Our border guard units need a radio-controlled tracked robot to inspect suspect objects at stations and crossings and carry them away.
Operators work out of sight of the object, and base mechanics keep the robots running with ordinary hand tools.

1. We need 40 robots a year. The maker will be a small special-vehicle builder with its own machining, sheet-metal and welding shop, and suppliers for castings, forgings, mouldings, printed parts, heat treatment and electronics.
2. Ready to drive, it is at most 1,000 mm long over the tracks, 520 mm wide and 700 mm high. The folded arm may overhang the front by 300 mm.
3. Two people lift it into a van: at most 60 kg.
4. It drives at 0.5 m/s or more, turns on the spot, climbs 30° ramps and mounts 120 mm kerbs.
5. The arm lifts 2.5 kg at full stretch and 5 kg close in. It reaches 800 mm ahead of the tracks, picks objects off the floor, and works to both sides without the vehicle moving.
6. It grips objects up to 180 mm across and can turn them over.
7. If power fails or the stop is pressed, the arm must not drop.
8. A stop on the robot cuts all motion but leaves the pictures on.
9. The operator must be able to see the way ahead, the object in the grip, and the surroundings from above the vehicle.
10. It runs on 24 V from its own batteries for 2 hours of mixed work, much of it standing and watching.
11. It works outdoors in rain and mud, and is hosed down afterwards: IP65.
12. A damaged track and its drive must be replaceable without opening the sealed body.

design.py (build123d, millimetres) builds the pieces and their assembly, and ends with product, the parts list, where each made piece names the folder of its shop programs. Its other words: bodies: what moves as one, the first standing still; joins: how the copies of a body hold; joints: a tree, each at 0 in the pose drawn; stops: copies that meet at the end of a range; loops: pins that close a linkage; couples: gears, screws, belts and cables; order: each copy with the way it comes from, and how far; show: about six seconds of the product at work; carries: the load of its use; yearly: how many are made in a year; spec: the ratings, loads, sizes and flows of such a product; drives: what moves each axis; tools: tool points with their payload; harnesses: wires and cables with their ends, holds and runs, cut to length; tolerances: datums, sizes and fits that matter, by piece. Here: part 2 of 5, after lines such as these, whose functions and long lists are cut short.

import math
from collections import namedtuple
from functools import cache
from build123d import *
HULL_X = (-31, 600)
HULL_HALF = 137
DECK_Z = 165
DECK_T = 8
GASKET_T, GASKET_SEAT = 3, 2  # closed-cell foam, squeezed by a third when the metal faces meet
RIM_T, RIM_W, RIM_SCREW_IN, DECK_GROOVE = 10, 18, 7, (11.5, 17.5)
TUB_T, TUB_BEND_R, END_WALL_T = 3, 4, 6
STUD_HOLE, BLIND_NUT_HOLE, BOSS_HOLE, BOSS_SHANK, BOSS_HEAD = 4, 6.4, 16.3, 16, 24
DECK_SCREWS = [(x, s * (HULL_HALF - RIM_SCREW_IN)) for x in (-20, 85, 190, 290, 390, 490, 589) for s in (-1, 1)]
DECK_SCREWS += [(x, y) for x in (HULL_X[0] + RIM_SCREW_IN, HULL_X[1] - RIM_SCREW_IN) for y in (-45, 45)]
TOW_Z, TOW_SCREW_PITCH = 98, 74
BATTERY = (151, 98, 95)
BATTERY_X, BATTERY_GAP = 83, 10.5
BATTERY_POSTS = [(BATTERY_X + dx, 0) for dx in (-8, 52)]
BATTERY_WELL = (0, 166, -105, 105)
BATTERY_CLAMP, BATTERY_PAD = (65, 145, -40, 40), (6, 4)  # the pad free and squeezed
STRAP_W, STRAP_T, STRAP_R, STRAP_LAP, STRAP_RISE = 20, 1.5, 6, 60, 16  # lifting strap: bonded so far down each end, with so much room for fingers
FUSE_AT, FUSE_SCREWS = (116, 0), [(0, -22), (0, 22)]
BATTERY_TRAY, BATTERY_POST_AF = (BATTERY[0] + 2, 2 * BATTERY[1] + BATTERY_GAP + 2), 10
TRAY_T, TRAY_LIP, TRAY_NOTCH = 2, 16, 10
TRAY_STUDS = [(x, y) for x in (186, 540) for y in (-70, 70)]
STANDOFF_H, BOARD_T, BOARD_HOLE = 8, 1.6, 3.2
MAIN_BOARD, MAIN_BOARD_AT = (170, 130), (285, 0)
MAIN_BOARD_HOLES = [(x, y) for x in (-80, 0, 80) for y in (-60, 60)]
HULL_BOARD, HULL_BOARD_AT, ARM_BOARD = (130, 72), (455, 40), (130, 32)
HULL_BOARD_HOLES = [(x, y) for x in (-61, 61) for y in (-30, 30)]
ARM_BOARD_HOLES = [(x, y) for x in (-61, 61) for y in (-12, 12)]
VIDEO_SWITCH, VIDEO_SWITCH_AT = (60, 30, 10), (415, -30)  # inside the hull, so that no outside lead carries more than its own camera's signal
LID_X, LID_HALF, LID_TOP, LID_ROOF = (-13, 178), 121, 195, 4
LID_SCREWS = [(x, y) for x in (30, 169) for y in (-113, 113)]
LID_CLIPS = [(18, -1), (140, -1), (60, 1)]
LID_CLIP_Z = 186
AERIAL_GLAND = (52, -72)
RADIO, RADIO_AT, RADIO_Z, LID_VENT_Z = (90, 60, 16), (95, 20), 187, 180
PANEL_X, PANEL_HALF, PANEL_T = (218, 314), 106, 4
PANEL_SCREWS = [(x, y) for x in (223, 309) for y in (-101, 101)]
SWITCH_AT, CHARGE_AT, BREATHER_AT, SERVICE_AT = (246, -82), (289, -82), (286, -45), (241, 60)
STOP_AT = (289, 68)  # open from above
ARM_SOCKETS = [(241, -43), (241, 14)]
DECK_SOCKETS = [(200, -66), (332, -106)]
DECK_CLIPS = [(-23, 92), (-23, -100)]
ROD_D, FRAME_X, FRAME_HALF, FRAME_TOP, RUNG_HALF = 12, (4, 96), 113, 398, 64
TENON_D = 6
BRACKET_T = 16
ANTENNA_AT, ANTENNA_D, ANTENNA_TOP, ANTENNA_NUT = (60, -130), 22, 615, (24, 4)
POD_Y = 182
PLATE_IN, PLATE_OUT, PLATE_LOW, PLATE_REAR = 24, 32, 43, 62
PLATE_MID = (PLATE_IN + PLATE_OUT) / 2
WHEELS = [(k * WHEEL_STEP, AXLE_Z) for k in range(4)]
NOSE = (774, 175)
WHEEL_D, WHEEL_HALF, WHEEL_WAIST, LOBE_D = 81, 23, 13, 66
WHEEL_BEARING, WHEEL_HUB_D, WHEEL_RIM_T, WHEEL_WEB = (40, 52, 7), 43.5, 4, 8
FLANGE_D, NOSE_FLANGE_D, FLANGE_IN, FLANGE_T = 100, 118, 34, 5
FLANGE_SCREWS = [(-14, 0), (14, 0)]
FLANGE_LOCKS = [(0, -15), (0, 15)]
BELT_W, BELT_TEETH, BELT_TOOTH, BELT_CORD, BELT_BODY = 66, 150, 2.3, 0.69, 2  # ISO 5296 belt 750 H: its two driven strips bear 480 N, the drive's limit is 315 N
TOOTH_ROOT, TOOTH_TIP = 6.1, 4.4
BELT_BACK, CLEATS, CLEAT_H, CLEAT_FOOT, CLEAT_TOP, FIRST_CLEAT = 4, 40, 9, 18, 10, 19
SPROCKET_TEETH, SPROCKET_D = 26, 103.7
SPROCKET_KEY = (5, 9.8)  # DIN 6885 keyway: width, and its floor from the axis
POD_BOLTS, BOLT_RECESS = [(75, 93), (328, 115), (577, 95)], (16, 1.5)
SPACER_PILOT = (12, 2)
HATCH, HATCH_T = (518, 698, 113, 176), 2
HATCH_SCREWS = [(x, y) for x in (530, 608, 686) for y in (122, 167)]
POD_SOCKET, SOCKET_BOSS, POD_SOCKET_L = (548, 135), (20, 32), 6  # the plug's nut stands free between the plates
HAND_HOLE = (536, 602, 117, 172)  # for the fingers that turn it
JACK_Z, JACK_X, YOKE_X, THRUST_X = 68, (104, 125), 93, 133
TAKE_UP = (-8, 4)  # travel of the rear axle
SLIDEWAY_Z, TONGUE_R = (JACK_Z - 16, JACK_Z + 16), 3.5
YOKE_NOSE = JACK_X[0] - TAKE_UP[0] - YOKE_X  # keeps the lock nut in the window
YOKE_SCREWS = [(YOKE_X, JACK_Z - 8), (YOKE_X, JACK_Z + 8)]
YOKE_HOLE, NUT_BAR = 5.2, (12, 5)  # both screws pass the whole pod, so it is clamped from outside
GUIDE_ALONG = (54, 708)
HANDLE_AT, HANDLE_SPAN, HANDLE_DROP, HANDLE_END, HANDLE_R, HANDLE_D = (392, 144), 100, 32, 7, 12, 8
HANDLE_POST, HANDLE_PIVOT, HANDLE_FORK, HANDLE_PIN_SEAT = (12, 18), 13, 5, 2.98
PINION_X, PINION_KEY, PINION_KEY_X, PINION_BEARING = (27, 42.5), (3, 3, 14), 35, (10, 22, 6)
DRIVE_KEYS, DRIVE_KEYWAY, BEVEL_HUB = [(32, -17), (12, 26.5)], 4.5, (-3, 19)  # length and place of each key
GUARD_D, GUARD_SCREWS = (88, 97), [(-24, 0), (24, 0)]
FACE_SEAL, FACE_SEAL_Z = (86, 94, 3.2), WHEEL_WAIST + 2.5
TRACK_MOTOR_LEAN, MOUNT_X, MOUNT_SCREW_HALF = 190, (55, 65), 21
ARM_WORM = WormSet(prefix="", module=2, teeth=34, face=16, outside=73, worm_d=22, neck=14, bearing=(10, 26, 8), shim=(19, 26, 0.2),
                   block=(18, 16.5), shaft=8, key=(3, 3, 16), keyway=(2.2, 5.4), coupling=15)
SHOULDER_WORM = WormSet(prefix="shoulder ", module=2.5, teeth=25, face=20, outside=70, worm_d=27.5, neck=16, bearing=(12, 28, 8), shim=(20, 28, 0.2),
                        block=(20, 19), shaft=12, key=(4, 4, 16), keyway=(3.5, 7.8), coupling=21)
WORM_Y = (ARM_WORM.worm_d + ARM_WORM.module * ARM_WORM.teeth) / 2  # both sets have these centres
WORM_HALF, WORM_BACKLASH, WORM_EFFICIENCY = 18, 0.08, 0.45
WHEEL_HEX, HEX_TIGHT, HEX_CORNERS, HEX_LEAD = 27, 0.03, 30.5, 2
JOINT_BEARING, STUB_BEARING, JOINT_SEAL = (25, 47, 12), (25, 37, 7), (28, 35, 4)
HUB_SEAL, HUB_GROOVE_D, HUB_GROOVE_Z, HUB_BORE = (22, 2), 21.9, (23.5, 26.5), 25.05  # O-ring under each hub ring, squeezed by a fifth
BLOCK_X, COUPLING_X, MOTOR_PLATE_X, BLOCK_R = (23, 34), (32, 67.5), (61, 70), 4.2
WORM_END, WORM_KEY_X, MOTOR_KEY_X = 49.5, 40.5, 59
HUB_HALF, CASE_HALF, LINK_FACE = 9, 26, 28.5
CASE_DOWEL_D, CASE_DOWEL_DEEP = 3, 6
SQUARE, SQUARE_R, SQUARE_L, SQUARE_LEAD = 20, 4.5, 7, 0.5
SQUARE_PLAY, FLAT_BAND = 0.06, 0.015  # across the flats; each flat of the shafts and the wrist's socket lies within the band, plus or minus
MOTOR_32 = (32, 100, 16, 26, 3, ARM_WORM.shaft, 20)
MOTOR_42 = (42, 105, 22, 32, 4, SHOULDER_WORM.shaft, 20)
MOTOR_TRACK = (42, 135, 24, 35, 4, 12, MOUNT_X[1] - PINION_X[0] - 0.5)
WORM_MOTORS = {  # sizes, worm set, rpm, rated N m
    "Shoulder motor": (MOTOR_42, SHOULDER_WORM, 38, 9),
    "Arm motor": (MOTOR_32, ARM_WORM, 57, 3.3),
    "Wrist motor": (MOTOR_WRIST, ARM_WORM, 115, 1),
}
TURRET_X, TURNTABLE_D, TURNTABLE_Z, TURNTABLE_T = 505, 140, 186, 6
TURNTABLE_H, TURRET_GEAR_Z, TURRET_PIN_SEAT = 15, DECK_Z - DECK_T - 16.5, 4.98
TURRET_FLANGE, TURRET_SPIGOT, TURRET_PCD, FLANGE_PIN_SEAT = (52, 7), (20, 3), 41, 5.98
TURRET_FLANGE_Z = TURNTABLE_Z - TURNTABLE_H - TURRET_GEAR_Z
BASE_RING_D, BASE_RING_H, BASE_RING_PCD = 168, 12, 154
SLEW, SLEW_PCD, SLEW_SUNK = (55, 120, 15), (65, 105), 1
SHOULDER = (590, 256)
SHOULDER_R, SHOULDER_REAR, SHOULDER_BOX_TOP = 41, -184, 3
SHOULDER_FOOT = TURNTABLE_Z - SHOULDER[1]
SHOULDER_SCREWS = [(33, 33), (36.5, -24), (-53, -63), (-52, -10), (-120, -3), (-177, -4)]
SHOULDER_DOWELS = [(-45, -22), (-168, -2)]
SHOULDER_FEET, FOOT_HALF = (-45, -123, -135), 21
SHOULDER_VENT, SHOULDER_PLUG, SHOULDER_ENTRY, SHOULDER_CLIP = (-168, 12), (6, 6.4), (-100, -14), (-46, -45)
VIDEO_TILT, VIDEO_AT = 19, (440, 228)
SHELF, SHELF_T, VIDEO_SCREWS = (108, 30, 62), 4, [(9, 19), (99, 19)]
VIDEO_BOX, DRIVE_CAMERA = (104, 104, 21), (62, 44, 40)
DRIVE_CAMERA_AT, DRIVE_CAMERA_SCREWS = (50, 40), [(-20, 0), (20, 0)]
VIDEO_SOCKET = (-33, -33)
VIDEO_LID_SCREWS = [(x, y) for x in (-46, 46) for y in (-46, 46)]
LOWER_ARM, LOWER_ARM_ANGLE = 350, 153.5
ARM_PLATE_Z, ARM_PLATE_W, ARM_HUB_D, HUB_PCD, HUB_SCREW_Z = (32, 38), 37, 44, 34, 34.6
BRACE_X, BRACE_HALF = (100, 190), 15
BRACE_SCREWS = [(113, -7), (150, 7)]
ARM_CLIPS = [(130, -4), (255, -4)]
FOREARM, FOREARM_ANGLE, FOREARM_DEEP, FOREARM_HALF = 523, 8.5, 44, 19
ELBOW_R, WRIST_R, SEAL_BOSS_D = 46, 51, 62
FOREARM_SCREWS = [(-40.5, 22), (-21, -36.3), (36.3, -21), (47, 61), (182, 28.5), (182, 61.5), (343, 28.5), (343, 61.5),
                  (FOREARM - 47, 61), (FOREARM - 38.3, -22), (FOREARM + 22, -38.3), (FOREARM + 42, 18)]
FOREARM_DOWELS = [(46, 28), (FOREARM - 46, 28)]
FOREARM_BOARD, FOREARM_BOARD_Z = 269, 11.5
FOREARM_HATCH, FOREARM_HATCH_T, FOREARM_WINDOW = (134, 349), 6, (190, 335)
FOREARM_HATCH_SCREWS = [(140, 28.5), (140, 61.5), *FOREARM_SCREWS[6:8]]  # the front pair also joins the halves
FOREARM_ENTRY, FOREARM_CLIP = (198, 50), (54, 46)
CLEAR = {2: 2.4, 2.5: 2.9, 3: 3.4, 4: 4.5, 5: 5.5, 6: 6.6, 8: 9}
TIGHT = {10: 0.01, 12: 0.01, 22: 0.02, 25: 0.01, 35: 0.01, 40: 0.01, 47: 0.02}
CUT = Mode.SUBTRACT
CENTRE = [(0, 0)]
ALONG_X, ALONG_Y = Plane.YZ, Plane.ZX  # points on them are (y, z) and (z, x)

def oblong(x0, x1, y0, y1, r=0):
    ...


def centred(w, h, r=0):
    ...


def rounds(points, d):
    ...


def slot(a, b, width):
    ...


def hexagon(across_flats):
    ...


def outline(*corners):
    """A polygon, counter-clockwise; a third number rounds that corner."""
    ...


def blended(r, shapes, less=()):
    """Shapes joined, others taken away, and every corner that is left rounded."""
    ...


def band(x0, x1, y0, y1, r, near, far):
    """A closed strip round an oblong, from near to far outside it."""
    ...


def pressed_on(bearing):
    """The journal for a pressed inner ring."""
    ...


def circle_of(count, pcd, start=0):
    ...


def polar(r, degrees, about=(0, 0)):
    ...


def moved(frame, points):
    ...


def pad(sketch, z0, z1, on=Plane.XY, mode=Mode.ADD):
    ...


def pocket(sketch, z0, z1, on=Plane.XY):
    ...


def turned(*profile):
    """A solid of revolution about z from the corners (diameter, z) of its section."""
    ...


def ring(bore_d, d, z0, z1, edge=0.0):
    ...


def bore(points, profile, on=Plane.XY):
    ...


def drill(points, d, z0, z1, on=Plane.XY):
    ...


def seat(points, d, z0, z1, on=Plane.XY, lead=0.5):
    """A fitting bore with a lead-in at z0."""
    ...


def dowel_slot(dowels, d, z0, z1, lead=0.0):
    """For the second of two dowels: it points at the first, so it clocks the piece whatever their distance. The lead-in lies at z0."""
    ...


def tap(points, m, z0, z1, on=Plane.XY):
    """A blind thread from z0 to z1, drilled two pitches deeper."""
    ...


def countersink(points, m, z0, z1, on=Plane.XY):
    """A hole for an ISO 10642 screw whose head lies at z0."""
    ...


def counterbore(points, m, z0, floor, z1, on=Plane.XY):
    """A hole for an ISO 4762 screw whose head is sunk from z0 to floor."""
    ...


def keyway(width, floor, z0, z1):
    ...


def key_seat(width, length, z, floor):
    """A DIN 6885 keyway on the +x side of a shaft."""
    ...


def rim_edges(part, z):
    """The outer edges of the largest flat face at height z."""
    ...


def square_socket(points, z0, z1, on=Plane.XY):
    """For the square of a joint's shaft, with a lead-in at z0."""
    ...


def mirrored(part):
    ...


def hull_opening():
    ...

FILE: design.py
def deck_groove(play=0.0):
    return band(*hull_opening(), RIM_W - DECK_GROOVE[1] + play, RIM_W - DECK_GROOVE[0] - play)


def panel_opening():
    return PANEL_X[0] + 8, PANEL_X[1] - 8, 9 - PANEL_HALF, PANEL_HALF - 9, 12


def panel_groove(play=0.0):
    return band(*panel_opening(), 1.5 + play, 6.5 - play)


def gasket(groove):
    with BuildPart() as strip:
        pad(groove(0.3), 0, GASKET_T)
    return strip.part


def make_deck_gasket():
    return gasket(deck_groove)


def make_panel_gasket():
    return gasket(panel_groove)


def make_pod_boss():  # shoulder, spigot and thread are machined on the welded hull, the three of a side in one set-up
    out = POD_Y - PLATE_OUT - HULL_HALF
    spigot, end = BOLT_RECESS[0] - 0.4, out + BOLT_RECESS[1] - 0.2  # the pod hangs on the spigots while its bolts go in
    with BuildPart() as boss:
        add(turned((0, -13), (BOSS_SHANK - 1, -13), (BOSS_SHANK, -12.5), (BOSS_SHANK, 0), (BOSS_HEAD, 0), (BOSS_HEAD, out),
                   (spigot, out), (spigot, end - 0.4), (spigot - 0.8, end), (0, end)))
        tap(CENTRE, 8, end, end - 21)
    return boss.part


def make_socket_boss():  # carries a track's socket into its pod
    d, length = SOCKET_BOSS
    with BuildPart() as boss:
        add(turned((12, -TUB_T - 2), (BOSS_SHANK, -TUB_T - 2), (BOSS_SHANK, 0), (d, 0), (d, length), (12, length)))
        bore(CENTRE, [(16, length), (16, length - 11), (15, length - 11), (15, length - 14)])  # M16 x 1 socket
    return boss.part


def make_tow_bracket():
    with BuildPart() as bracket:
        pad(centred(30, 88, 3), 0, 5)
        pad(centred(14, 60, 2), 5, 22)
        drill([(y, 14) for y in (-19, 0, 19)], 7, -7, 7, ALONG_X)
        drill([(0, s * TOW_SCREW_PITCH / 2) for s in (-1, 1)], CLEAR[5], 0, 5)
    return bracket.part


def gear_case_screws():
    return circle_of(3, BASE_RING_PCD, 90)


def gear_case_pins():
    return circle_of(3, BASE_RING_PCD - 20, 90)[1:]


def make_deck():
    turret = Pos(TURRET_X, 0) * Rot(0, 0, 180)
    dowels, dowel_floor = moved(turret, gear_case_pins()), 5.7 - DECK_T
    with BuildPart() as deck:
        pad(oblong(*HULL_X, -HULL_HALF, HULL_HALF, 2), -DECK_T, 0)
        pocket(oblong(*BATTERY_WELL, 7), -DECK_T, 0)
        pocket(oblong(*panel_opening()), -DECK_T, 0)
        pocket(panel_groove(), -GASKET_SEAT, 0)
        pocket(deck_groove(), -DECK_T, GASKET_SEAT - DECK_T)
        countersink(DECK_SCREWS, 4, 0, -DECK_T)
        seat([(TURRET_X, 0)], SLEW[1], 0, -SLEW_SUNK, lead=0.3)
        drill([(TURRET_X, 0)], 92, 0, -DECK_T)
        drill(moved(turret, circle_of(8, SLEW_PCD[1], 22.5)), 5, 0, -DECK_T)
        drill(moved(turret, gear_case_screws()), CLEAR[4], 0, -DECK_T)
        seat(dowels[:1], 5, -DECK_T, dowel_floor)
        dowel_slot(dowels, 5, -DECK_T, dowel_floor, lead=0.5)
        drill(LID_SCREWS, BLIND_NUT_HOLE, 0, -DECK_T)
        tap(PANEL_SCREWS, 3, 0, -5)
        drill(DECK_CLIPS, 4, 0, -DECK_T)
        drill(DECK_SOCKETS, 12, 0, -DECK_T)  # M12 x 1 sockets
    return deck.part


def make_connector_panel():
    with BuildPart() as panel:
        pad(oblong(*PANEL_X, -PANEL_HALF, PANEL_HALF, 4), 0, PANEL_T)
        drill(PANEL_SCREWS, CLEAR[3], 0, PANEL_T)
        drill(ARM_SOCKETS + [CHARGE_AT, BREATHER_AT], 20.2, 0, PANEL_T)  # M20 x 1.5 bushes
        drill([SWITCH_AT, STOP_AT, SERVICE_AT], 16.2, 0, PANEL_T)  # M16 x 1 bushes
    return panel.part


def make_battery_tray():
    length, width = BATTERY_TRAY
    with BuildPart() as tray:
        for half, span, on in ((width / 2, length - 2 * TRAY_NOTCH, Plane.YZ), (length / 2, width - 2 * TRAY_NOTCH, Plane.XZ)):
            out = half + TRAY_T
            pad(outline((-out, 0, 2 * TRAY_T), (out, 0, 2 * TRAY_T), (out, TRAY_LIP), (out - TRAY_T, TRAY_LIP), (out - TRAY_T, TRAY_T, TRAY_T),
                        (TRAY_T - out, TRAY_T, TRAY_T), (TRAY_T - out, TRAY_LIP), (-out, TRAY_LIP)), -span / 2, span / 2, on)
        drill([(x - BATTERY_X, y) for x, y in BATTERY_POSTS], CLEAR[4], 0, TRAY_T)
    return tray.part


def make_battery_post():
    high = BATTERY[2] + BATTERY_PAD[1]
    with BuildPart() as post:
        pad(hexagon(BATTERY_POST_AF), 0, high)
        tap(CENTRE, 4, 0, 10)
        tap(CENTRE, 4, high, high - 10)
    return post.part


def make_battery_clamp():
    with BuildPart() as clamp:
        pad(oblong(*BATTERY_CLAMP, 6), 0, 3)
        drill(BATTERY_POSTS, CLEAR[4], 0, 3)
        drill(moved(Pos(*FUSE_AT), FUSE_SCREWS), 3, 0, 3)
    return clamp.part


def make_battery_pad():
    with BuildPart() as cushion:
        pad(oblong(*BATTERY_CLAMP, 6), 0, BATTERY_PAD[0])
        drill(BATTERY_POSTS, 11.5, 0, BATTERY_PAD[0])
    return cushion.part


def make_lifting_strap():
    half, low, top = BATTERY[0] / 2, BATTERY[2] - STRAP_LAP, BATTERY[2] + STRAP_RISE
    with BuildPart() as strap:
        for t, mode in ((STRAP_T, Mode.ADD), (0, CUT)):
            pad(outline((-half - t, low), (half + t, low), (half + t, top + t, STRAP_R + t), (-half - t, top + t, STRAP_R + t)), -STRAP_W / 2, STRAP_W / 2, Plane.XZ, mode)
    return strap.part


def standoff_points():
    return moved(Pos(*MAIN_BOARD_AT), MAIN_BOARD_HOLES) + moved(Pos(*HULL_BOARD_AT), HULL_BOARD_HOLES)


def video_switch_screws():
    return [(VIDEO_SWITCH_AT[0] + s * (VIDEO_SWITCH[0] / 2 - 5), VIDEO_SWITCH_AT[1]) for s in (-1, 1)]


def make_electronics_tray():
    with BuildPart() as tray:
        pad(oblong(176, 550, -80, 80, 8), 0, TRAY_T)
        pocket(oblong(455, 525, -60, -2, 10), 0, TRAY_T)
        drill(TRAY_STUDS, CLEAR[4], 0, TRAY_T)
        drill(standoff_points() + video_switch_screws(), 4.2, 0, TRAY_T)
    return tray.part


def bare_board(size, holes):
    with BuildPart() as board:
        pad(centred(*size), 0, BOARD_T)
        drill(holes, BOARD_HOLE, 0, BOARD_T)
    return board.part


def make_main_board():
    return bare_board(MAIN_BOARD, MAIN_BOARD_HOLES)


def make_hull_driver_board():
    return bare_board(HULL_BOARD, HULL_BOARD_HOLES)


def make_arm_driver_board():
    return bare_board(ARM_BOARD, ARM_BOARD_HOLES)


def frame_posts():
    return [(x, s * FRAME_HALF) for x in FRAME_X for s in (-1, 1)]


def radio_screws():
    return [(RADIO_AT[0] + s * (RADIO[0] / 2 - 5), RADIO_AT[1]) for s in (-1, 1)]


def lid_rebate(play=0.0):
    inset = 1.5 + play
    return oblong(LID_X[0] + inset, LID_X[1] - inset, inset - LID_HALF, LID_HALF - inset, 9)


def make_battery_lid():
    low = DECK_Z
    with BuildPart() as lid:
        pad(oblong(*LID_X, -LID_HALF, LID_HALF, 4), low, LID_TOP)
        chamfer(rim_edges(lid, LID_TOP), 1.5)
        pocket(oblong(LID_X[0] + 8, LID_X[1] - 8, *BATTERY_WELL[2:], 10), low, LID_TOP - LID_ROOF)
        pocket(lid_rebate(), low, low + GASKET_SEAT)
        pad(Pos(*RADIO_AT) * centred(*RADIO[:2], 4), RADIO_Z, LID_TOP - LID_ROOF)  # takes the radio's heat
        counterbore(frame_posts(), 6, low, LID_TOP - 8, LID_TOP)
        drill(LID_SCREWS, CLEAR[5], low, LID_TOP)
        tap(radio_screws(), 3, RADIO_Z, RADIO_Z + 5)
        drill([(0, LID_VENT_Z)], 20, LID_X[1], LID_X[1] - 9, ALONG_X)  # M20 x 1.5 vent
        drill([AERIAL_GLAND], 12, low, LID_TOP)  # M12 x 1.5 gland
        for x, side in LID_CLIPS:
            tap([(LID_CLIP_Z, x)], 4, side * LID_HALF, side * (LID_HALF - 8), ALONG_Y)
    return lid.part


def make_lid_gasket():
    with BuildPart() as sheet:
        pad(lid_rebate(0.3), 0, GASKET_T)
        pocket(oblong(*BATTERY_WELL, 7), 0, GASKET_T)
        drill(LID_SCREWS, CLEAR[5], 0, GASKET_T)
    return sheet.part


def make_antenna_bracket():
    with BuildPart() as bracket:
        pad(blended(6, [slot((FRAME_X[0], -FRAME_HALF), (FRAME_X[1], -FRAME_HALF), 22), rounds([ANTENNA_AT], 32)]), 0, BRACKET_T)
        drill([(x, -FRAME_HALF) for x in FRAME_X], ROD_D + 0.5, 0, BRACKET_T)
        drill(LID_SCREWS[:1], CLEAR[5], 0, BRACKET_T)
        drill([ANTENNA_AT], 12, 0, BRACKET_T)  # M12 x 1 stud of the antenna
    return bracket.part


def make_frame_post():
    high = FRAME_TOP - LID_TOP
    with BuildPart() as post:
        pad(rounds(CENTRE, ROD_D), 0, high + ROD_D)
        split(bisect_by=Plane((0, 0, high), z_dir=(0, 1, 1)), keep=Keep.BOTTOM)  # mitre
        tap(CENTRE, 6, 0, 14)
    return post.part


def make_frame_rail():
    with BuildPart() as rail:
        pad(rounds(CENTRE, ROD_D), -FRAME_HALF - ROD_D, FRAME_HALF + ROD_D, ALONG_Y)
        for side in (-1, 1):
            split(bisect_by=Plane((0, side * FRAME_HALF, 0), z_dir=(0, -side, 1)), keep=Keep.TOP)  # mitre
        drill([(s * RUNG_HALF, 0) for s in (-1, 1)], TENON_D + 0.1, -ROD_D, ROD_D, ALONG_X)
    return rail.part


def make_frame_rung():
    half = (FRAME_X[1] - FRAME_X[0] - ROD_D) / 2
    with BuildPart() as rung:
        pad(rounds(CENTRE, TENON_D), -half - ROD_D + 1, half + ROD_D - 1)  # tenons locate it for the weld round its shoulders
        chamfer(rung.edges().filter_by(GeomType.CIRCLE), 0.5)
        pad(rounds(CENTRE, ROD_D - 1), -half, half)
    return rung.part


# ---------------------------------------------------------------- Track pods

def belt_wheels(offset):
    """The three wheels that bend the belt, counter-clockwise, with their radii at offset outside the belt's land."""
    low, nose = WHEEL_D / 2 + BELT_TOOTH + 0.05 + offset, SPROCKET_D / 2 + 0.05 + offset
    return [(WHEELS[3], low), (NOSE, nose), (WHEELS[0], low)]


def belt_arcs(offset):
    """Centre, radius, and the angles at which the belt meets and leaves each of them."""
    wheels = belt_wheels(offset)
    leaves = [math.degrees(math.atan2(b[1] - a[1], b[0] - a[0]) - math.acos((ra - rb) / math.dist(a, b))) for (a, ra), (b, rb) in zip(wheels, wheels[1:] + wheels[:1])]
    return [(c, r, meet, meet + (leave - meet) % 360) for (c, r), meet, leave in zip(wheels, leaves[-1:] + leaves, leaves)]


def belt_loop(offset):
    arcs = belt_arcs(offset)
    with BuildSketch() as sketch:
        with BuildLine():
            for (c, r, meet, leave), (next_c, next_r, _, _) in zip(arcs, arcs[1:] + arcs[:1]):
                ThreePointArc(*[polar(r, a, c) for a in (meet, (meet + leave) / 2, leave)])
                Line(polar(r, leave, c), polar(next_r, leave, next_c))
        make_face()
    return sketch.sketch


def belt_stations(count, start=0):
    """Evenly spaced places on the land, x pointing out; the first lies start past the sprocket's groove opposite the motor."""
    arcs = belt_arcs(BELT_CORD)
    arcs = arcs[1:] + arcs[:1]
    runs = [(c, r, meet, math.radians(leave - meet) * r, math.dist(polar(r, leave, c), polar(b[1], leave, b[0]))) for (c, r, meet, leave), b in zip(arcs, arcs[1:] + arcs[:1])]
    length = sum(run[3] + run[4] for run in runs)
    first = math.radians((TRACK_MOTOR_LEAN - 180 - arcs[0][2]) % 360) * arcs[0][1]
    places = []
    for k in range(count):
        s = (first + start + k * length / count) % length
        for c, r, meet, bent, straight in runs:
            if 0 <= s < bent + straight:
                places.append(Pos(*c) * Rot(0, 0, meet + math.degrees(min(s, bent) / r)) * Pos(r - BELT_CORD, max(s - bent, 0)))
            s -= bent + straight
    return places


def make_timing_belt():
    tooth = [(0, -TOOTH_ROOT / 2), (-BELT_TOOTH, -TOOTH_TIP / 2), (-BELT_TOOTH, TOOTH_TIP / 2), (0, TOOTH_ROOT / 2)]
    with BuildPart() as belt:
        with BuildSketch():
            add(belt_loop(BELT_BODY))
            add(Face(Wire.make_polygon([p for station in belt_stations(BELT_TEETH) for p in moved(station, tooth)])), mode=CUT)
        extrude(amount=BELT_W, clean=False)
    return belt.part


def make_track_belt():
    """The tread, vulcanised onto the back of the timing belt, whose cords carry the pull."""
    top = BELT_BACK + CLEAT_H
    with BuildPart() as belt:
        with BuildSketch():
            add(belt_loop(BELT_BACK))
            with Locations(*belt_stations(CLEATS, FIRST_CLEAT)):
                Polygon((BELT_BACK - 2, -CLEAT_FOOT / 2), (top, -CLEAT_TOP / 2), (top, CLEAT_TOP / 2), (BELT_BACK - 2, CLEAT_FOOT / 2), align=None)
            add(belt_loop(BELT_BODY), mode=CUT)
        extrude(amount=BELT_W, clean=False)
    return belt.part


def top_run():
    """The side plates' upper edge, 1 under the belt's teeth: x runs forward along it from the rear wheel."""
    c, r, meet, _ = belt_arcs(-BELT_TOOTH - 1)[2]
    return Pos(*polar(r, meet, c)) * Rot(0, 0, meet - 90)


def top_edge(x):
    (x0, y0), (x1, y1) = moved(top_run(), [(0, 0), (100, 0)])
    return x, y0 + (x - x0) * (y1 - y0) / (x1 - x0)


def guide_screws(along):
    return moved(top_run(), [(along - 5, -6), (along + 5, -6)])


def track_motor_frame():
    return Pos(*NOSE) * Rot(0, 0, TRACK_MOTOR_LEAN)


def mount_screws():
    return moved(track_motor_frame(), [(sum(MOUNT_X) / 2, s * MOUNT_SCREW_HALF) for s in (-1, 1)])


def handle_screws():
    return [(HANDLE_AT[0] + s * HANDLE_SPAN / 2, HANDLE_AT[1]) for s in (-1, 1)]


def wheel_seats(points):
    seat(points, WHEEL_BEARING[1], PLATE_IN, PLATE_IN + WHEEL_BEARING[2])
    drill(points, WHEEL_BEARING[1] - 3, PLATE_IN, PLATE_OUT)


def slideway_mouth():  # chamfered to take the roots of the cheek's tongue when the belt is slackened
    (low, top), throat = SLIDEWAY_Z, PLATE_REAR + TONGUE_R
    return outline((PLATE_REAR, low - TONGUE_R), (throat, low), (throat, top), (PLATE_REAR, top + TONGUE_R))


@cache
def make_right_track_plate():
    body = outline((PLATE_REAR, PLATE_LOW), (WHEELS[3][0], PLATE_LOW), (NOSE[0] + 14, NOSE[1] - 28), top_edge(NOSE[0]), top_edge(PLATE_REAR))
    with BuildPart() as plate:
        pad(blended(7, [body, rounds(WHEELS[1:] + [NOSE], LOBE_D)]), PLATE_IN, PLATE_OUT)
        wheel_seats(WHEELS[1:] + [NOSE])
        for x0, x1, low in ((148, 184, 52), (256, 312, 52), (346, 404, 52), (476, 512, 52)):  # lightening
            pocket(oblong(x0, x1, low, min(top_edge(x0)[1] - 9, 132), 8), PLATE_IN, PLATE_OUT - 3)
        pocket(oblong(PLATE_REAR - 10, JACK_X[0] + 8, *SLIDEWAY_Z, 3.5), PLATE_IN, PLATE_MID)  # slideway
        pocket(slideway_mouth(), PLATE_IN, PLATE_MID)
        pocket(oblong(THRUST_X - 6, THRUST_X + 6, JACK_Z - 16, JACK_Z + 16, 3.5), PLATE_IN, PLATE_MID)
        pocket(oblong(*JACK_X, JACK_Z - 12, JACK_Z + 25, 3.5), PLATE_IN, PLATE_OUT)
        for x, y in YOKE_SCREWS:
            pocket(slot((x + TAKE_UP[0], y), (x + TAKE_UP[1], y), CLEAR[5]), PLATE_IN, PLATE_OUT)
        pocket(oblong(HATCH[0] - 1, HATCH[1] + 1, HATCH[2] - 1, HATCH[3] + 1, 11), PLATE_OUT - HATCH_T, PLATE_OUT)
        pocket(blended(4, [oblong(HATCH[0] + 6, HATCH[1] - 6, HATCH[2] + 13.5, HATCH[3] - 13.5), oblong(*HAND_HOLE)]), PLATE_IN, PLATE_OUT)
        drill(HATCH_SCREWS, 4, PLATE_IN, PLATE_OUT)
        drill(POD_BOLTS, 8.4, PLATE_IN, PLATE_OUT)
        drill(POD_BOLTS, BOLT_RECESS[0], PLATE_OUT, PLATE_OUT - BOLT_RECESS[1])
        drill(POD_BOLTS, SPACER_PILOT[0], PLATE_IN, PLATE_IN + SPACER_PILOT[1])
        drill(handle_screws(), CLEAR[4], PLATE_IN, PLATE_OUT)
        drill(guide_screws(GUIDE_ALONG[1]), 3, PLATE_IN, PLATE_OUT)
        countersink(mount_screws(), 4, PLATE_OUT, PLATE_IN)
    return plate.part


def make_left_track_plate():
    return mirrored(make_right_track_plate())


@cache
def make_right_tension_cheek():
    front = PLATE_REAR - 4
    body = outline((0, PLATE_LOW), (front, PLATE_LOW), top_edge(front), top_edge(10))
    tongue = oblong(0, YOKE_X + 7, JACK_Z - 15.9, JACK_Z + 15.9)
    with BuildPart() as cheek:
        pad(blended(TONGUE_R, [body, tongue, rounds(WHEELS[:1], LOBE_D)]), PLATE_IN, PLATE_OUT)
        pocket(oblong(front, THRUST_X, 0, 120), PLATE_MID, PLATE_OUT)
        wheel_seats(WHEELS[:1])
        drill(YOKE_SCREWS, YOKE_HOLE, PLATE_IN, PLATE_OUT)
        drill(guide_screws(GUIDE_ALONG[0]), 3, PLATE_IN, PLATE_OUT)
    return cheek.part


def make_left_tension_cheek():
    return mirrored(make_right_tension_cheek())


def make_tension_yoke():
    with BuildPart() as yoke:
        pad(oblong(-7, YOKE_NOSE, -15, 15, 2), -PLATE_IN, PLATE_IN)
        drill([(0, y - JACK_Z) for _, y in YOKE_SCREWS], YOKE_HOLE, -PLATE_IN, PLATE_IN)
        drill(CENTRE, 8, -7, YOKE_NOSE, ALONG_X)
    return yoke.part


def make_tension_nut_bar():
    with BuildPart() as bar:
        pad(slot(*YOKE_SCREWS, NUT_BAR[0]), 0, NUT_BAR[1])
        drill(YOKE_SCREWS, 5, 0, NUT_BAR[1])
    return bar.part


def make_thrust_block():
    with BuildPart() as block:
        pad(centred(11.8, 31.8, 3.5), -PLATE_MID + 0.05, PLATE_MID - 0.05)
    return block.part


def make_pod_spacer():
    pilot, end = SPACER_PILOT[0] - 0.08, PLATE_IN + SPACER_PILOT[1] - 0.2
    half = [(16, PLATE_IN), (pilot, PLATE_IN), (pilot, end - 0.4), (pilot - 0.8, end), (8.4, end)]
    with BuildPart() as spacer:
        add(turned(*[(d, -z) for d, z in half[::-1]], *half))
    return spacer.part


def journal():
    """A wheel's end, from its face out: shoulder, bearing seat and the flange's pilot."""
    d = pressed_on(WHEEL_BEARING)
    return [(WHEEL_HUB_D, WHEEL_HALF), (WHEEL_HUB_D, PLATE_IN), (d, PLATE_IN), (d, FLANGE_IN + 0.5), (d - 1, FLANGE_IN + 1)]


def make_road_wheel():
    """Its tread runs on the belt's middle, between the two strips that the sprocket drives."""
    end, relief = FLANGE_IN + 1, WHEEL_D - 1
    half = [(WHEEL_D, WHEEL_WAIST), (relief, WHEEL_WAIST + 0.5), (relief, WHEEL_HALF - 1), (relief - 2, WHEEL_HALF), *journal(), (16, end)]
    with BuildPart() as wheel:
        add(turned(*[(d, -z) for d, z in half[::-1]], *half))
        for side in (-1, 1):
            add(ring(WHEEL_HUB_D, WHEEL_D - 2 * WHEEL_RIM_T, side * WHEEL_WEB / 2, side * WHEEL_HALF), mode=CUT)
            tap(FLANGE_SCREWS, 6, side * end, side * (end - 13))
            tap(FLANGE_LOCKS, 4, side * end, side * (end - 10))
    return wheel.part


def make_sprocket_half():
    rim, back = SPROCKET_D / 2, BEVEL_HUB[1]
    with BuildPart() as sprocket:
        add(turned((15, back + 0.5), (16, back), (FACE_SEAL[0], back), (FACE_SEAL[0], WHEEL_WAIST), (SPROCKET_D, WHEEL_WAIST), (SPROCKET_D, WHEEL_HALF), *journal(), (15, FLANGE_IN + 1)))
        seat(CENTRE, FACE_SEAL[1], WHEEL_WAIST, FACE_SEAL_Z, lead=0.3)
        with BuildSketch():
            with PolarLocations(rim, SPROCKET_TEETH, 180):
                add(outline((-3.05, -2.1, 1.6), (1, -3.6), (1, 3.6), (-3.05, 2.1, 1.6)))  # ISO 5294 H groove
        extrude(amount=WHEEL_HALF, mode=CUT)
        keyway(*SPROCKET_KEY, 0, FLANGE_IN + 1)
        tap([p[::-1] for p in FLANGE_SCREWS], 6, FLANGE_IN + 1, FLANGE_IN - 9)
    return sprocket.part


def make_drive_shaft():
    low, high = -BEVEL_HUB[0], BEVEL_HUB[1]
    with BuildPart() as shaft:
        add(turned((0, -34), (14, -34), (14.98, -33.5), (14.98, low), (20, low), (20, high), (14.98, high), (14.98, 33.5), (14, 34), (0, 34)))
        for length, z in DRIVE_KEYS:
            key_seat(SPROCKET_KEY[0], length, z, DRIVE_KEYWAY)
    return shaft.part


def make_track_motor_mount():
    spigot, end = PINION_BEARING[1] - 0.06, PINION_X[1] + PINION_BEARING[2]  # centres the guard and backs the pinion's bearing
    with BuildPart() as mount:
        pad(centred(54, 2 * PLATE_IN), *MOUNT_X, ALONG_X)
        add(ALONG_X.location * turned((0, end), (spigot - 0.8, end), (spigot, end + 0.4), (spigot, MOUNT_X[0]), (0, MOUNT_X[0])))
        drill(CENTRE, 16, end, MOUNT_X[1], ALONG_X)
        seat(CENTRE, MOTOR_TRACK[2], MOUNT_X[1], MOUNT_X[1] - 2.5, ALONG_X, 0.4)
        drill(GUARD_SCREWS, CLEAR[3], *MOUNT_X, ALONG_X)
        counterbore(circle_of(4, MOTOR_TRACK[3], 45), 4, MOUNT_X[0], MOUNT_X[1] - 5, MOUNT_X[1], ALONG_X)
        for side in (-1, 1):
            tap([(sum(MOUNT_X) / 2, s * MOUNT_SCREW_HALF) for s in (-1, 1)], 4, side * PLATE_IN, side * (PLATE_IN - 10))
    return mount.part


def make_gear_guard():  # closes the room of the bevel gears between the sprocket halves
    half = WHEEL_WAIST - 0.5
    with BuildPart() as guard:
        pad(blended(4.2, [rounds(CENTRE, GUARD_D[1]), oblong(0, MOUNT_X[0], -31, 31)]), -half, half)
        drill(CENTRE, GUARD_D[0], -half, half)
        seat(CENTRE, PINION_BEARING[1] - TIGHT[PINION_BEARING[1]], MOUNT_X[0], 0, ALONG_X, 0.4)
        tap(GUARD_SCREWS, 3, MOUNT_X[0], MOUNT_X[0] - 8, ALONG_X)
    return guard.part


def flange(d):
    with BuildPart() as disc:
        add(turned((0, 1), (40.1, 1), (40.1, 0), (d - 2, 0), (d, 1), (d, FLANGE_T - 1.5), (d - 3, FLANGE_T), (0, FLANGE_T)))
        drill(FLANGE_SCREWS, CLEAR[6], 0, FLANGE_T)
        drill(circle_of(16, d - 22), 5.5, 0, FLANGE_T)  # let dirt out of the teeth
    return disc.part


def make_wheel_flange():
    return flange(FLANGE_D)


def make_front_wheel_flange():
    with BuildPart() as disc:
        add(flange(FLANGE_D))
        drill(FLANGE_LOCKS, CLEAR[4], 0, FLANGE_T)
    return disc.part


def make_nose_flange():
    return flange(NOSE_FLANGE_D)


def make_outer_hatch():
    with BuildPart() as hatch:
        pad(oblong(*HATCH, 10), 0, HATCH_T)
        drill(HATCH_SCREWS, CLEAR[4], 0, HATCH_T)
    return hatch.part


def make_inner_hatch():
    with BuildPart() as hatch:
        add(make_outer_hatch())
        drill([POD_SOCKET], SOCKET_BOSS[0] + 5, 0, HATCH_T)
    return hatch.part


def make_belt_guide():
    with BuildPart() as guide:
        pad(outline((-10, -11, 3), (10, -11, 3), (17, 2, 5), (17, 25, 8), (-17, 25, 8), (-17, 2, 5)), 0, 6)
        pocket(oblong(-20, 20, -0.5, 30), 0, 2)  # clears the belt's edge
        countersink([(-5, -6), (5, -6)], 3, 6, 0)
    return guide.part


def handle_rod():
    half = HANDLE_SPAN / 2
    with BuildPart() as rod:
        with BuildLine():
            FilletPolyline((-half, HANDLE_END), (-half, -HANDLE_DROP), (half, -HANDLE_DROP), (half, HANDLE_END), radius=HANDLE_R)
        with BuildSketch(Plane((-half, HANDLE_END, 0), z_dir=(0, -1, 0))):
            Circle(HANDLE_D / 2)
        sweep()
    return rod.part

def make_carry_handle():
    """It hangs from its two pins, and swings out for carrying until its tails stop it level, clear of the track."""
    half, tongue = HANDLE_SPAN / 2, HANDLE_FORK / 2 - 0.2
    with BuildPart() as handle:
        add(handle_rod())
        for x in (-half, half):
            for side in (-1, 1):
                pocket(oblong(x + side * tongue, x + side * HANDLE_D, -8, HANDLE_END), -HANDLE_D, HANDLE_D)
        drill(CENTRE, 3.1, -HANDLE_SPAN, HANDLE_SPAN, ALONG_X)
    return handle.part


def make_handle_post():
    d, high = HANDLE_POST
    floor = HANDLE_PIVOT - HANDLE_END - 1.5
    with BuildPart() as post:
        add(turned((0, 0), (d, 0), (d, high - 2), (d - 4, high), (0, high)))
        pocket(centred(HANDLE_FORK, 2 * d), HANDLE_PIVOT - HANDLE_D / 2 - 0.5, high)
        pocket(oblong(-HANDLE_FORK / 2, HANDLE_FORK / 2, -HANDLE_D / 2 - 0.1, d, 1.6), floor, high)  # its end stops the handle's tail
        drill(CENTRE, 4, 0, floor)
        drill([(0, HANDLE_PIVOT)], HANDLE_PIN_SEAT, -d, d, ALONG_X)
    return post.part


# ---------------------------------------------------------------- Worm drive

def worm_lead(gears):
    return math.pi * gears.module


def worm_radii(gears):
    """Root and tip of the thread."""
    return gears.worm_d / 2 - 1.25 * gears.module, gears.worm_d / 2 + gears.module


def worm_gap(gears, r):
    """Half the width of the worm's groove at radius r."""
    return worm_lead(gears) / 4 + (r - gears.worm_d / 2) * math.tan(math.radians(20))


def make_worm(gears):  # its hardened flanks are polished, where a gear works would grind them
    (root, tip), lead, neck = worm_radii(gears), worm_lead(gears), gears.neck
    inner, outer, d, stub = BLOCK_X[0], BLOCK_X[0] + gears.bearing[2], pressed_on(gears.bearing), gears.shaft - 0.02
    with BuildPart() as groove:
        with BuildLine():
            Helix(lead, lead, gears.worm_d / 2)
        with BuildSketch(Plane.XZ):
            Polygon(*[(r, side * worm_gap(gears, r)) for r, side in ((root, -1), (tip + 0.5, -1), (tip + 0.5, 1), (root, 1))], align=None)
        sweep(is_frenet=True)
    with BuildPart() as worm:
        add(turned((0, -outer), (d - 1, -outer), (d, 0.5 - outer), (d, -inner), (neck, -inner), (neck, -WORM_HALF), (2 * tip, -WORM_HALF), (2 * tip, WORM_HALF),
                   (neck, WORM_HALF), (neck, inner), (d, inner), (d, outer), (stub, outer + 1), (stub, WORM_END - 0.5), (stub - 1, WORM_END), (0, WORM_END)), rotation=(0, 0, 90))
        fillet([edge for edge in worm.edges().filter_by(GeomType.CIRCLE) if math.isclose(edge.radius, neck / 2) and math.isclose(abs(edge.center().Z), WORM_HALF)], 1)
        key_seat(gears.key[0], gears.key[2], WORM_KEY_X, gears.keyway[0])
        for k in range(-4, 4):
            add(Pos(0, 0, k * lead) * groove.part, mode=CUT, clean=False)
    return worm.part


def make_worm_block(gears):
    wide, deep = (half - 0.05 for half in gears.block)
    with BuildPart() as block:
        pad(oblong(*BLOCK_X, -wide, wide, BLOCK_R), -deep, deep)
        chamfer(rim_edges(block, -deep) + rim_edges(block, deep), 0.5)
        seat(CENTRE, gears.bearing[1], BLOCK_X[0], BLOCK_X[0] + gears.bearing[2] + gears.shim[2], ALONG_X, 0.4)  # its shim is chosen to leave no end float
        drill(CENTRE, gears.bearing[1] - 5, *BLOCK_X, ALONG_X)
    return block.part


def motor_plate(d, _, pilot, pcd, m, *__):
    with BuildPart() as plate:
        pad(oblong(MOTOR_PLATE_X[0] + 0.1, MOTOR_PLATE_X[1], -d / 2 - 1.95, d / 2 + 1.95, BLOCK_R), -d / 2 - 0.45, d / 2 + 0.45)
        drill(CENTRE, pilot, *MOTOR_PLATE_X, ALONG_X)
        counterbore(circle_of(4, pcd, 45), m, MOTOR_PLATE_X[0], MOTOR_PLATE_X[1] - 4.5, MOTOR_PLATE_X[1], ALONG_X)
    return plate.part


def make_motor_plate():
    return motor_plate(*MOTOR_32)


def make_shoulder_motor_plate():
    return motor_plate(*MOTOR_42)


def make_coupling(gears):
    """Keyed to motor and worm; its set screw only keeps it from sliding."""
    with BuildPart() as sleeve:
        add(ring(gears.shaft, gears.coupling, *COUPLING_X, 0.5))
        keyway(gears.key[0], gears.keyway[1], *COUPLING_X)
        drill([(0, WORM_KEY_X)], 3, 0, -gears.coupling, ALONG_X)
    return sleeve.part


def wheel_room(gears):
    """The depth of the wheel's pocket in a case half."""
    return gears.face / 2 + 1


@cache
def gear_room(motor_piece, top=None):
    """What wheel, worm, blocks, coupling and motor take up in a case; with top, it is open up to there."""
    motor, gears = WORM_MOTORS[motor_piece][:2]
    r, end, worm = motor[0] / 2, MOTOR_PLATE_X[1] + motor[1] + 4, worm_radii(gears)[1] + 1
    rooms = [(-BLOCK_X[0] - 5, BLOCK_X[0] + 5, worm, worm), (BLOCK_X[0] - 0.05, BLOCK_X[1], *gears.block), (-BLOCK_X[1], 0.05 - BLOCK_X[0], *gears.block),
             (BLOCK_X[1] - 6, MOTOR_PLATE_X[0] + 6, 11.5, 11.5), (MOTOR_PLATE_X[0], MOTOR_PLATE_X[1] + 0.1, r + 2, r + 0.5),
             (MOTOR_PLATE_X[0] + 1, end, r + 0.5, 0.75 * r), (MOTOR_PLATE_X[0] + 1, end, 0.7 * r, r + 0.5)]
    with BuildPart() as room:
        pad(rounds(CENTRE, gears.outside + 2), -wheel_room(gears), top or wheel_room(gears))
        pad(oblong(*rooms[0][:2], WORM_Y - gears.block[0], WORM_Y), -wheel_room(gears), top or wheel_room(gears))  # open between the wheel and both blocks
        for x0, x1, half, deep in rooms:
            pad(oblong(x0, x1, WORM_Y - half, WORM_Y + half, BLOCK_R), -deep, top or deep)
    return room.part


def shaft_way(at, gears=ARM_WORM):
    """Bearing seat from the inside and seal seat from the outside of a case half."""
    seat([at], JOINT_BEARING[1], wheel_room(gears), HUB_HALF + JOINT_BEARING[2])
    seat([at], JOINT_SEAL[1], CASE_HALF, CASE_HALF - JOINT_SEAL[2])
    drill([at], 33, HUB_HALF, CASE_HALF)


def stub_seat(at, side):
    """For the bearing on a shaft's blind end."""
    floor = HUB_HALF + STUB_BEARING[2]
    seat([at], STUB_BEARING[1], side * HUB_HALF, side * floor)
    drill([at], 33, side * HUB_HALF, side * (floor + 0.4))


def milled_to(section, z0, z1):
    with BuildSketch(mode=Mode.PRIVATE) as waste:
        Circle(SQUARE)
        add(section, mode=CUT)
    pocket(waste.sketch, z0, z1)


def square_end(shaft, side):
    end = LINK_FACE + SQUARE_L
    milled_to(centred(SQUARE - SQUARE_PLAY, SQUARE - SQUARE_PLAY, SQUARE_R), side * (LINK_FACE - 0.3), side * end)
    chamfer(rim_edges(shaft, side * end), SQUARE_LEAD)
    tap(CENTRE, 6, side * end, side * (end - 14))


def wheel_seat():
    """A shaft's section where the wheel is pressed on from -z, before its hexagon is milled."""
    return [(pressed_on(JOINT_BEARING), -HUB_HALF), (HEX_CORNERS - 2 * HEX_LEAD, -HUB_HALF), (HEX_CORNERS, HEX_LEAD - HUB_HALF), (HEX_CORNERS, HUB_HALF)]


def wheel_hexagon():
    milled_to(hexagon(WHEEL_HEX + HEX_TIGHT), -HUB_HALF, HUB_HALF)


def link_end():
    """A shaft's section from its bearing seat out to the link, with the groove of the hub ring's O-ring."""
    d, slide, outer, end = pressed_on(JOINT_BEARING), JOINT_BEARING[0] - 0.02, HUB_HALF + JOINT_BEARING[2], LINK_FACE + SQUARE_L
    near, far = HUB_GROOVE_Z
    return [(d, HUB_HALF), (d, outer), (slide, outer + 1), (slide, near), (HUB_GROOVE_D, near), (HUB_GROOVE_D, far), (slide, far), (slide, end), (0, end)]


def stub_end():
    d, end = pressed_on(STUB_BEARING), 0.5 - HUB_HALF - STUB_BEARING[2]
    return [(0, end), (d - 1, end), (d, end + 0.5)]


def make_joint_shaft():
    with BuildPart() as shaft:
        add(turned(*[(d, -z) for d, z in link_end()[:0:-1]], *wheel_seat(), *link_end()))
        wheel_hexagon()
        for side in (-1, 1):
            square_end(shaft, side)
    return shaft.part


def make_wrist_shaft():
    with BuildPart() as shaft:
        add(turned(*stub_end(), *wheel_seat(), *link_end()))
        wheel_hexagon()
        square_end(shaft, 1)
    return shaft.part


def turret_pins():
    return circle_of(2, TURRET_PCD)


def turret_screws():
    return [at for k, at in enumerate(circle_of(8, TURRET_PCD)) if k % 4]


def make_turret_shaft():
    (d, thick), (spigot, high), face = TURRET_FLANGE, TURRET_SPIGOT, TURRET_FLANGE_Z
    with BuildPart() as shaft:
        add(turned(*stub_end(), *wheel_seat(), (HEX_CORNERS, face - thick), (d, face - thick), (d, face), (spigot - 0.03, face),
                   (spigot - 0.03, face + high - 0.5), (spigot - 1, face + high), (0, face + high)))
        wheel_hexagon()
        drill(turret_screws(), CLEAR[5], face, face - thick)
        seat(turret_pins()[:1], FLANGE_PIN_SEAT, face, face - thick, lead=0.4)
        dowel_slot(turret_pins(), 6, face, face - thick, lead=0.4)  # radial, so its dowel still shares the torque
    return shaft.part


def hub_screws(*hubs):
    return [polar(HUB_PCD / 2, angle, at) for at in hubs for angle in range(30, 360, 60)]


def make_wrist_hub_ring():
    """The link's screw clamps it against the bearing's inner ring; the lip seal runs on it, and its bore leads in over the O-ring."""
    inner, land = HUB_HALF + JOINT_BEARING[2], JOINT_SEAL[0]
    with BuildPart() as hub:
        add(turned((HUB_BORE, inner + 1.5), (HUB_BORE + 0.9, inner), (land - 0.6, inner), (land, inner + 1), (land, CASE_HALF + 0.5),
                   (48, CASE_HALF + 0.5), (48, LINK_FACE - 0.5), (47, LINK_FACE), (HUB_BORE, LINK_FACE)))
    return hub.part


def make_hub_ring():
    with BuildPart() as hub:
        add(make_wrist_hub_ring())
        drill(hub_screws(*CENTRE), 3, CASE_HALF, LINK_FACE)
    return hub.part


# ---------------------------------------------------------------- Turret and shoulder

def make_turret_gear_case():
    body = [rounds(CENTRE, 84), oblong(-40, 84, 0, WORM_Y + 23)]
    with BuildPart() as case:
        pad(blended(7, body), -20, 16.5)
        pad(blended(7, body + [rounds(CENTRE, 98)] + [slot((0, 0), at, 16) for at in gear_case_screws()]), 10.5, 16.5)
        add(gear_room("Arm motor", 17), mode=CUT)
        stub_seat((0, 0), -1)
        drill(gear_case_screws(), CLEAR[4], 10.5, 16.5)
        drill(gear_case_pins(), TURRET_PIN_SEAT, 10.5, 16.5)
    return case.part


def make_turret_base_ring():
    with BuildPart() as base:
        add(turned((TURNTABLE_D + 1.5, 0), (BASE_RING_D, 0), (BASE_RING_D, BASE_RING_H - 2), (BASE_RING_D - 4, BASE_RING_H), (TURNTABLE_D + 1.5, BASE_RING_H)))
        tap(gear_case_screws(), 4, 0, 8)
        drill([(0, 2.5)], 3.2, 0, -BASE_RING_D, ALONG_X)  # drain
    return base.part


def foot_screws():
    return [(SHOULDER[0] + x - TURRET_X, s * FOOT_HALF) for x in SHOULDER_FEET for s in (-1, 1)]


def make_turntable():
    under, pilot, land = -TURNTABLE_T, -TURNTABLE_H, DECK_Z - SLEW_SUNK + SLEW[2] - TURNTABLE_Z
    with BuildPart() as table:
        add(turned((0, pilot), (SLEW[0] - 1, pilot), (SLEW[0], pilot + 0.5), (SLEW[0], land), (74, land), (74, under), (TURNTABLE_D - 8, under),
                   (TURNTABLE_D - 8, pilot), (TURNTABLE_D, pilot), (TURNTABLE_D, -1.5), (TURNTABLE_D - 3, 0), (0, 0)))
        seat(CENTRE, TURRET_SPIGOT[0], pilot, pilot + TURRET_SPIGOT[1] + 0.5)  # the turret shaft's flange
        tap([at[::-1] for at in turret_screws()], 5, pilot, pilot + 10.5)
        seat([at[::-1] for at in turret_pins()], FLANGE_PIN_SEAT, pilot, pilot + 10, lead=0.4)
        drill(circle_of(8, SLEW_PCD[0], 22.5), 5, land, 0)
        countersink(foot_screws(), 4, under, 0)
    return table.part


@cache
def shoulder_half():
    r = SHOULDER_R
    side = outline((SHOULDER_REAR, SHOULDER_FOOT, 2), (r, SHOULDER_FOOT, 4), (r, r, 8), (-r, r, r - 1), (-r, SHOULDER_BOX_TOP - 8), (SHOULDER_REAR, SHOULDER_BOX_TOP - 8))
    with BuildPart() as half:
        pad(blended(7, [side, outline((SHOULDER_REAR, -20), (0, -20), (0, SHOULDER_BOX_TOP), (SHOULDER_REAR, SHOULDER_BOX_TOP, 2))]), 0, CASE_HALF)
        chamfer(rim_edges(half, CASE_HALF), 1)
        add(Rot(0, 0, 180) * gear_room("Shoulder motor"), mode=CUT)
        pocket(oblong(-172, -88, -30, -8, 5), 0, 8)  # room for the leads
        shaft_way((0, 0), SHOULDER_WORM)
        drill(SHOULDER_DOWELS, CASE_DOWEL_D, 0, CASE_DOWEL_DEEP)
        tap([(FOOT_HALF, x) for x in SHOULDER_FEET], 4, SHOULDER_FOOT, SHOULDER_FOOT + 7, ALONG_Y)
        drill([SHOULDER_VENT[::-1]], 5, SHOULDER_BOX_TOP, -25, ALONG_Y)
        drill([SHOULDER_PLUG[::-1]], 5, r, r - 8, ALONG_Y)
    return half.part


def make_right_shoulder_case():
    with BuildPart() as case:
        add(shoulder_half())
        dowel_slot(SHOULDER_DOWELS, CASE_DOWEL_D, 0, CASE_DOWEL_DEEP)
        tap(SHOULDER_SCREWS, 3, 0, 9)
        tap(moved(video_frame(), VIDEO_SCREWS), 5, CASE_HALF, CASE_HALF - 11)
    return case.part


def entry_screws(at):
    return [(at[0] - 42, at[1]), (at[0] + 15, at[1])]


def make_left_shoulder_case():
    with BuildPart() as case:
        add(mirrored(shoulder_half()))
        counterbore(SHOULDER_SCREWS, 3, -CASE_HALF, -18, 0)
        drill([SHOULDER_ENTRY], 11, -CASE_HALF, 0)
        tap(entry_screws(SHOULDER_ENTRY), 3, -CASE_HALF, 7 - CASE_HALF)
        tap([SHOULDER_CLIP], 4, -CASE_HALF, 8 - CASE_HALF)
    return case.part


def video_frame():
    """On the right shoulder case, at the shelf's rear end: x down the shelf, y up, z out from the case."""
    return Pos(VIDEO_AT[0] - SHOULDER[0], VIDEO_AT[1] - SHOULDER[1], CASE_HALF) * Rot(0, 0, -VIDEO_TILT)


def make_camera_bracket():
    (length, high, out), t = SHELF, SHELF_T
    with BuildPart() as bracket:
        pad(outline((-t, 0, TUB_BEND_R + t), (high, 0), (high, t), (0, t, TUB_BEND_R), (0, out), (-t, out)), 0, length, ALONG_X)
        drill(VIDEO_SCREWS, CLEAR[5], 0, t)
        drill([(DRIVE_CAMERA_AT[1], DRIVE_CAMERA_AT[0] + dx) for dx, _ in DRIVE_CAMERA_SCREWS], CLEAR[4], -t, 0, ALONG_Y)
    return bracket.part


def make_video_box():
    length, width, high = VIDEO_BOX
    with BuildPart() as box:
        pad(centred(length, width, 4), 0, high)
        pocket(blended(4.5, [centred(length - 6, width - 6)], [rounds(VIDEO_LID_SCREWS, 11)]), 4, high)
        tap(VIDEO_LID_SCREWS, 3, high, high - 8)
        drill([(-32, 30), (8, 30)], CLEAR[4], 0, 4)
        drill([(-12, 30)], 9, 0, 4)
        drill([VIDEO_SOCKET], 12, 0, 4)  # M12 x 1 socket
    return box.part


def make_video_box_lid():
    with BuildPart() as lid:
        pad(centred(*VIDEO_BOX[:2], 4), 0, 3)
        countersink(VIDEO_LID_SCREWS, 3, 3, 0)
        drill([(12, -16), (12, 16)], 3, 0, 3)
        drill([(-6, 8)], 7, 0, 3)
    return lid.part


def make_lamp_visor():
    with BuildPart() as visor:
        pad(oblong(-29, 39, -25, 25, 5), 0, 3)
        countersink([(0, -16), (0, 16)], 3, 3, 0)
    return visor.part


# ---------------------------------------------------------------- Lower arm and forearm

@cache
def make_right_arm_plate():
    ends = [(0, 0), (LOWER_ARM, 0)]
    with BuildPart() as plate:
        pad(blended(30, [oblong(0, LOWER_ARM, -ARM_PLATE_W / 2, ARM_PLATE_W / 2), rounds(ends, ARM_HUB_D)]), *ARM_PLATE_Z)
        chamfer(rim_edges(plate, ARM_PLATE_Z[1]), 1)
        pad(rounds(ends, ARM_HUB_D), LINK_FACE, ARM_PLATE_Z[0])
        square_socket(ends, LINK_FACE, LINK_FACE + SQUARE_L)
        counterbore(hub_screws(*ends), 3, ARM_PLATE_Z[1], HUB_SCREW_Z, LINK_FACE)
        drill(ends + BRACE_SCREWS, CLEAR[6], *ARM_PLATE_Z)
    return plate.part


def make_left_arm_plate():
    with BuildPart() as plate:
        add(mirrored(make_right_arm_plate()))
        drill(ARM_CLIPS, 4, -ARM_PLATE_Z[0], -ARM_PLATE_Z[1])
    return plate.part


def make_arm_brace():
    (x0, x1), half = BRACE_X, ARM_PLATE_Z[0]
    with BuildPart() as brace:
        pad(outline((-half, x0), (8 - half, x0), (0, x0 + 34, 7), (half - 8, x0), (half, x0), (half, x1), (-half, x1)), -BRACE_HALF, BRACE_HALF, ALONG_Y)
        drill([(0, x1 - 22)], 26, -BRACE_HALF, BRACE_HALF, ALONG_Y)
        for side in (-1, 1):
            drill([(side * 19, x0 + 36)], 11, -BRACE_HALF, BRACE_HALF, ALONG_Y)
            tap(BRACE_SCREWS, 6, side * half, side * (half - 12))
    return brace.part


def wrist_gear_frame():
    return Pos(FOREARM, 0) * Rot(0, 180, 0)


@cache
def forearm_half():
    low, top = WORM_Y - FOREARM_DEEP / 2, WORM_Y + FOREARM_DEEP / 2
    beam = outline((-ELBOW_R, 0), (0, 0), (0, low), (FOREARM, low), polar(WRIST_R, 12, (FOREARM, 0)),
                   (FOREARM + (WRIST_R - top * math.sin(math.radians(12))) / math.cos(math.radians(12)), top, 10), (-ELBOW_R, top, 22))
    with BuildPart() as half:
        pad(blended(7, [beam, rounds(CENTRE, 2 * ELBOW_R), rounds([(FOREARM, 0)], 2 * WRIST_R)]), 0, FOREARM_HALF)
        chamfer(rim_edges(half, FOREARM_HALF), 1)
        pad(rounds(CENTRE, SEAL_BOSS_D), FOREARM_HALF, CASE_HALF)
        add([gear_room("Arm motor"), wrist_gear_frame() * gear_room("Wrist motor")], mode=CUT)
        bay = oblong(160, FOREARM - 135, low + 4, top - 4)
        pillars = [oblong(x - 5, x + 5, y - 5.5, y + 5.5) for x, y in FOREARM_SCREWS[4:8]]
        pocket(blended(3.2, [bay], pillars), 0, FOREARM_BOARD_Z)  # board bay
        shaft_way((0, 0))
        drill(FOREARM_DOWELS, CASE_DOWEL_D, 0, CASE_DOWEL_DEEP)
    return half.part


def make_right_forearm_case():
    with BuildPart() as case:
        add(forearm_half())
        stub_seat((FOREARM, 0), 1)
        dowel_slot(FOREARM_DOWELS, CASE_DOWEL_D, 0, CASE_DOWEL_DEEP)
        tap(FOREARM_SCREWS, 3, 0, 9)
        for length, width in ((114, FOREARM_DEEP - 8), (126, 16)):  # behind the board
            pocket(Pos(FOREARM_BOARD, WORM_Y) * centred(length, width, BLOCK_R), 0, 16.5)
        tap(moved(Pos(FOREARM_BOARD, WORM_Y), ARM_BOARD_HOLES), 3, FOREARM_BOARD_Z, FOREARM_BOARD_Z + 5.2)
    return case.part


def forearm_window():
    half = ARM_BOARD[1] / 2 + 0.2
    return *FOREARM_WINDOW, WORM_Y - half, WORM_Y + half, 3.2


def hatch_groove(play=0.0):
    return band(*forearm_window(), play - 0.3, 3.7 - play)


def make_forearm_gasket():
    return gasket(hatch_groove)


def make_forearm_hatch():
    half, outside = FOREARM_DEEP / 2 - 1, -FOREARM_HATCH_T
    with BuildPart() as hatch:
        pad(oblong(*FOREARM_HATCH, WORM_Y - half, WORM_Y + half, 4), outside, 0)
        pocket(hatch_groove(), -GASKET_SEAT, 0)
        countersink(FOREARM_HATCH_SCREWS, 3, outside, 0)
        drill([FOREARM_ENTRY], 11, outside, 0)
        tap(entry_screws(FOREARM_ENTRY), 3, outside, outside + 3.8)
    return hatch.part


def forearm_case_screws():
    return [at for at in FOREARM_SCREWS if at not in FOREARM_HATCH_SCREWS]
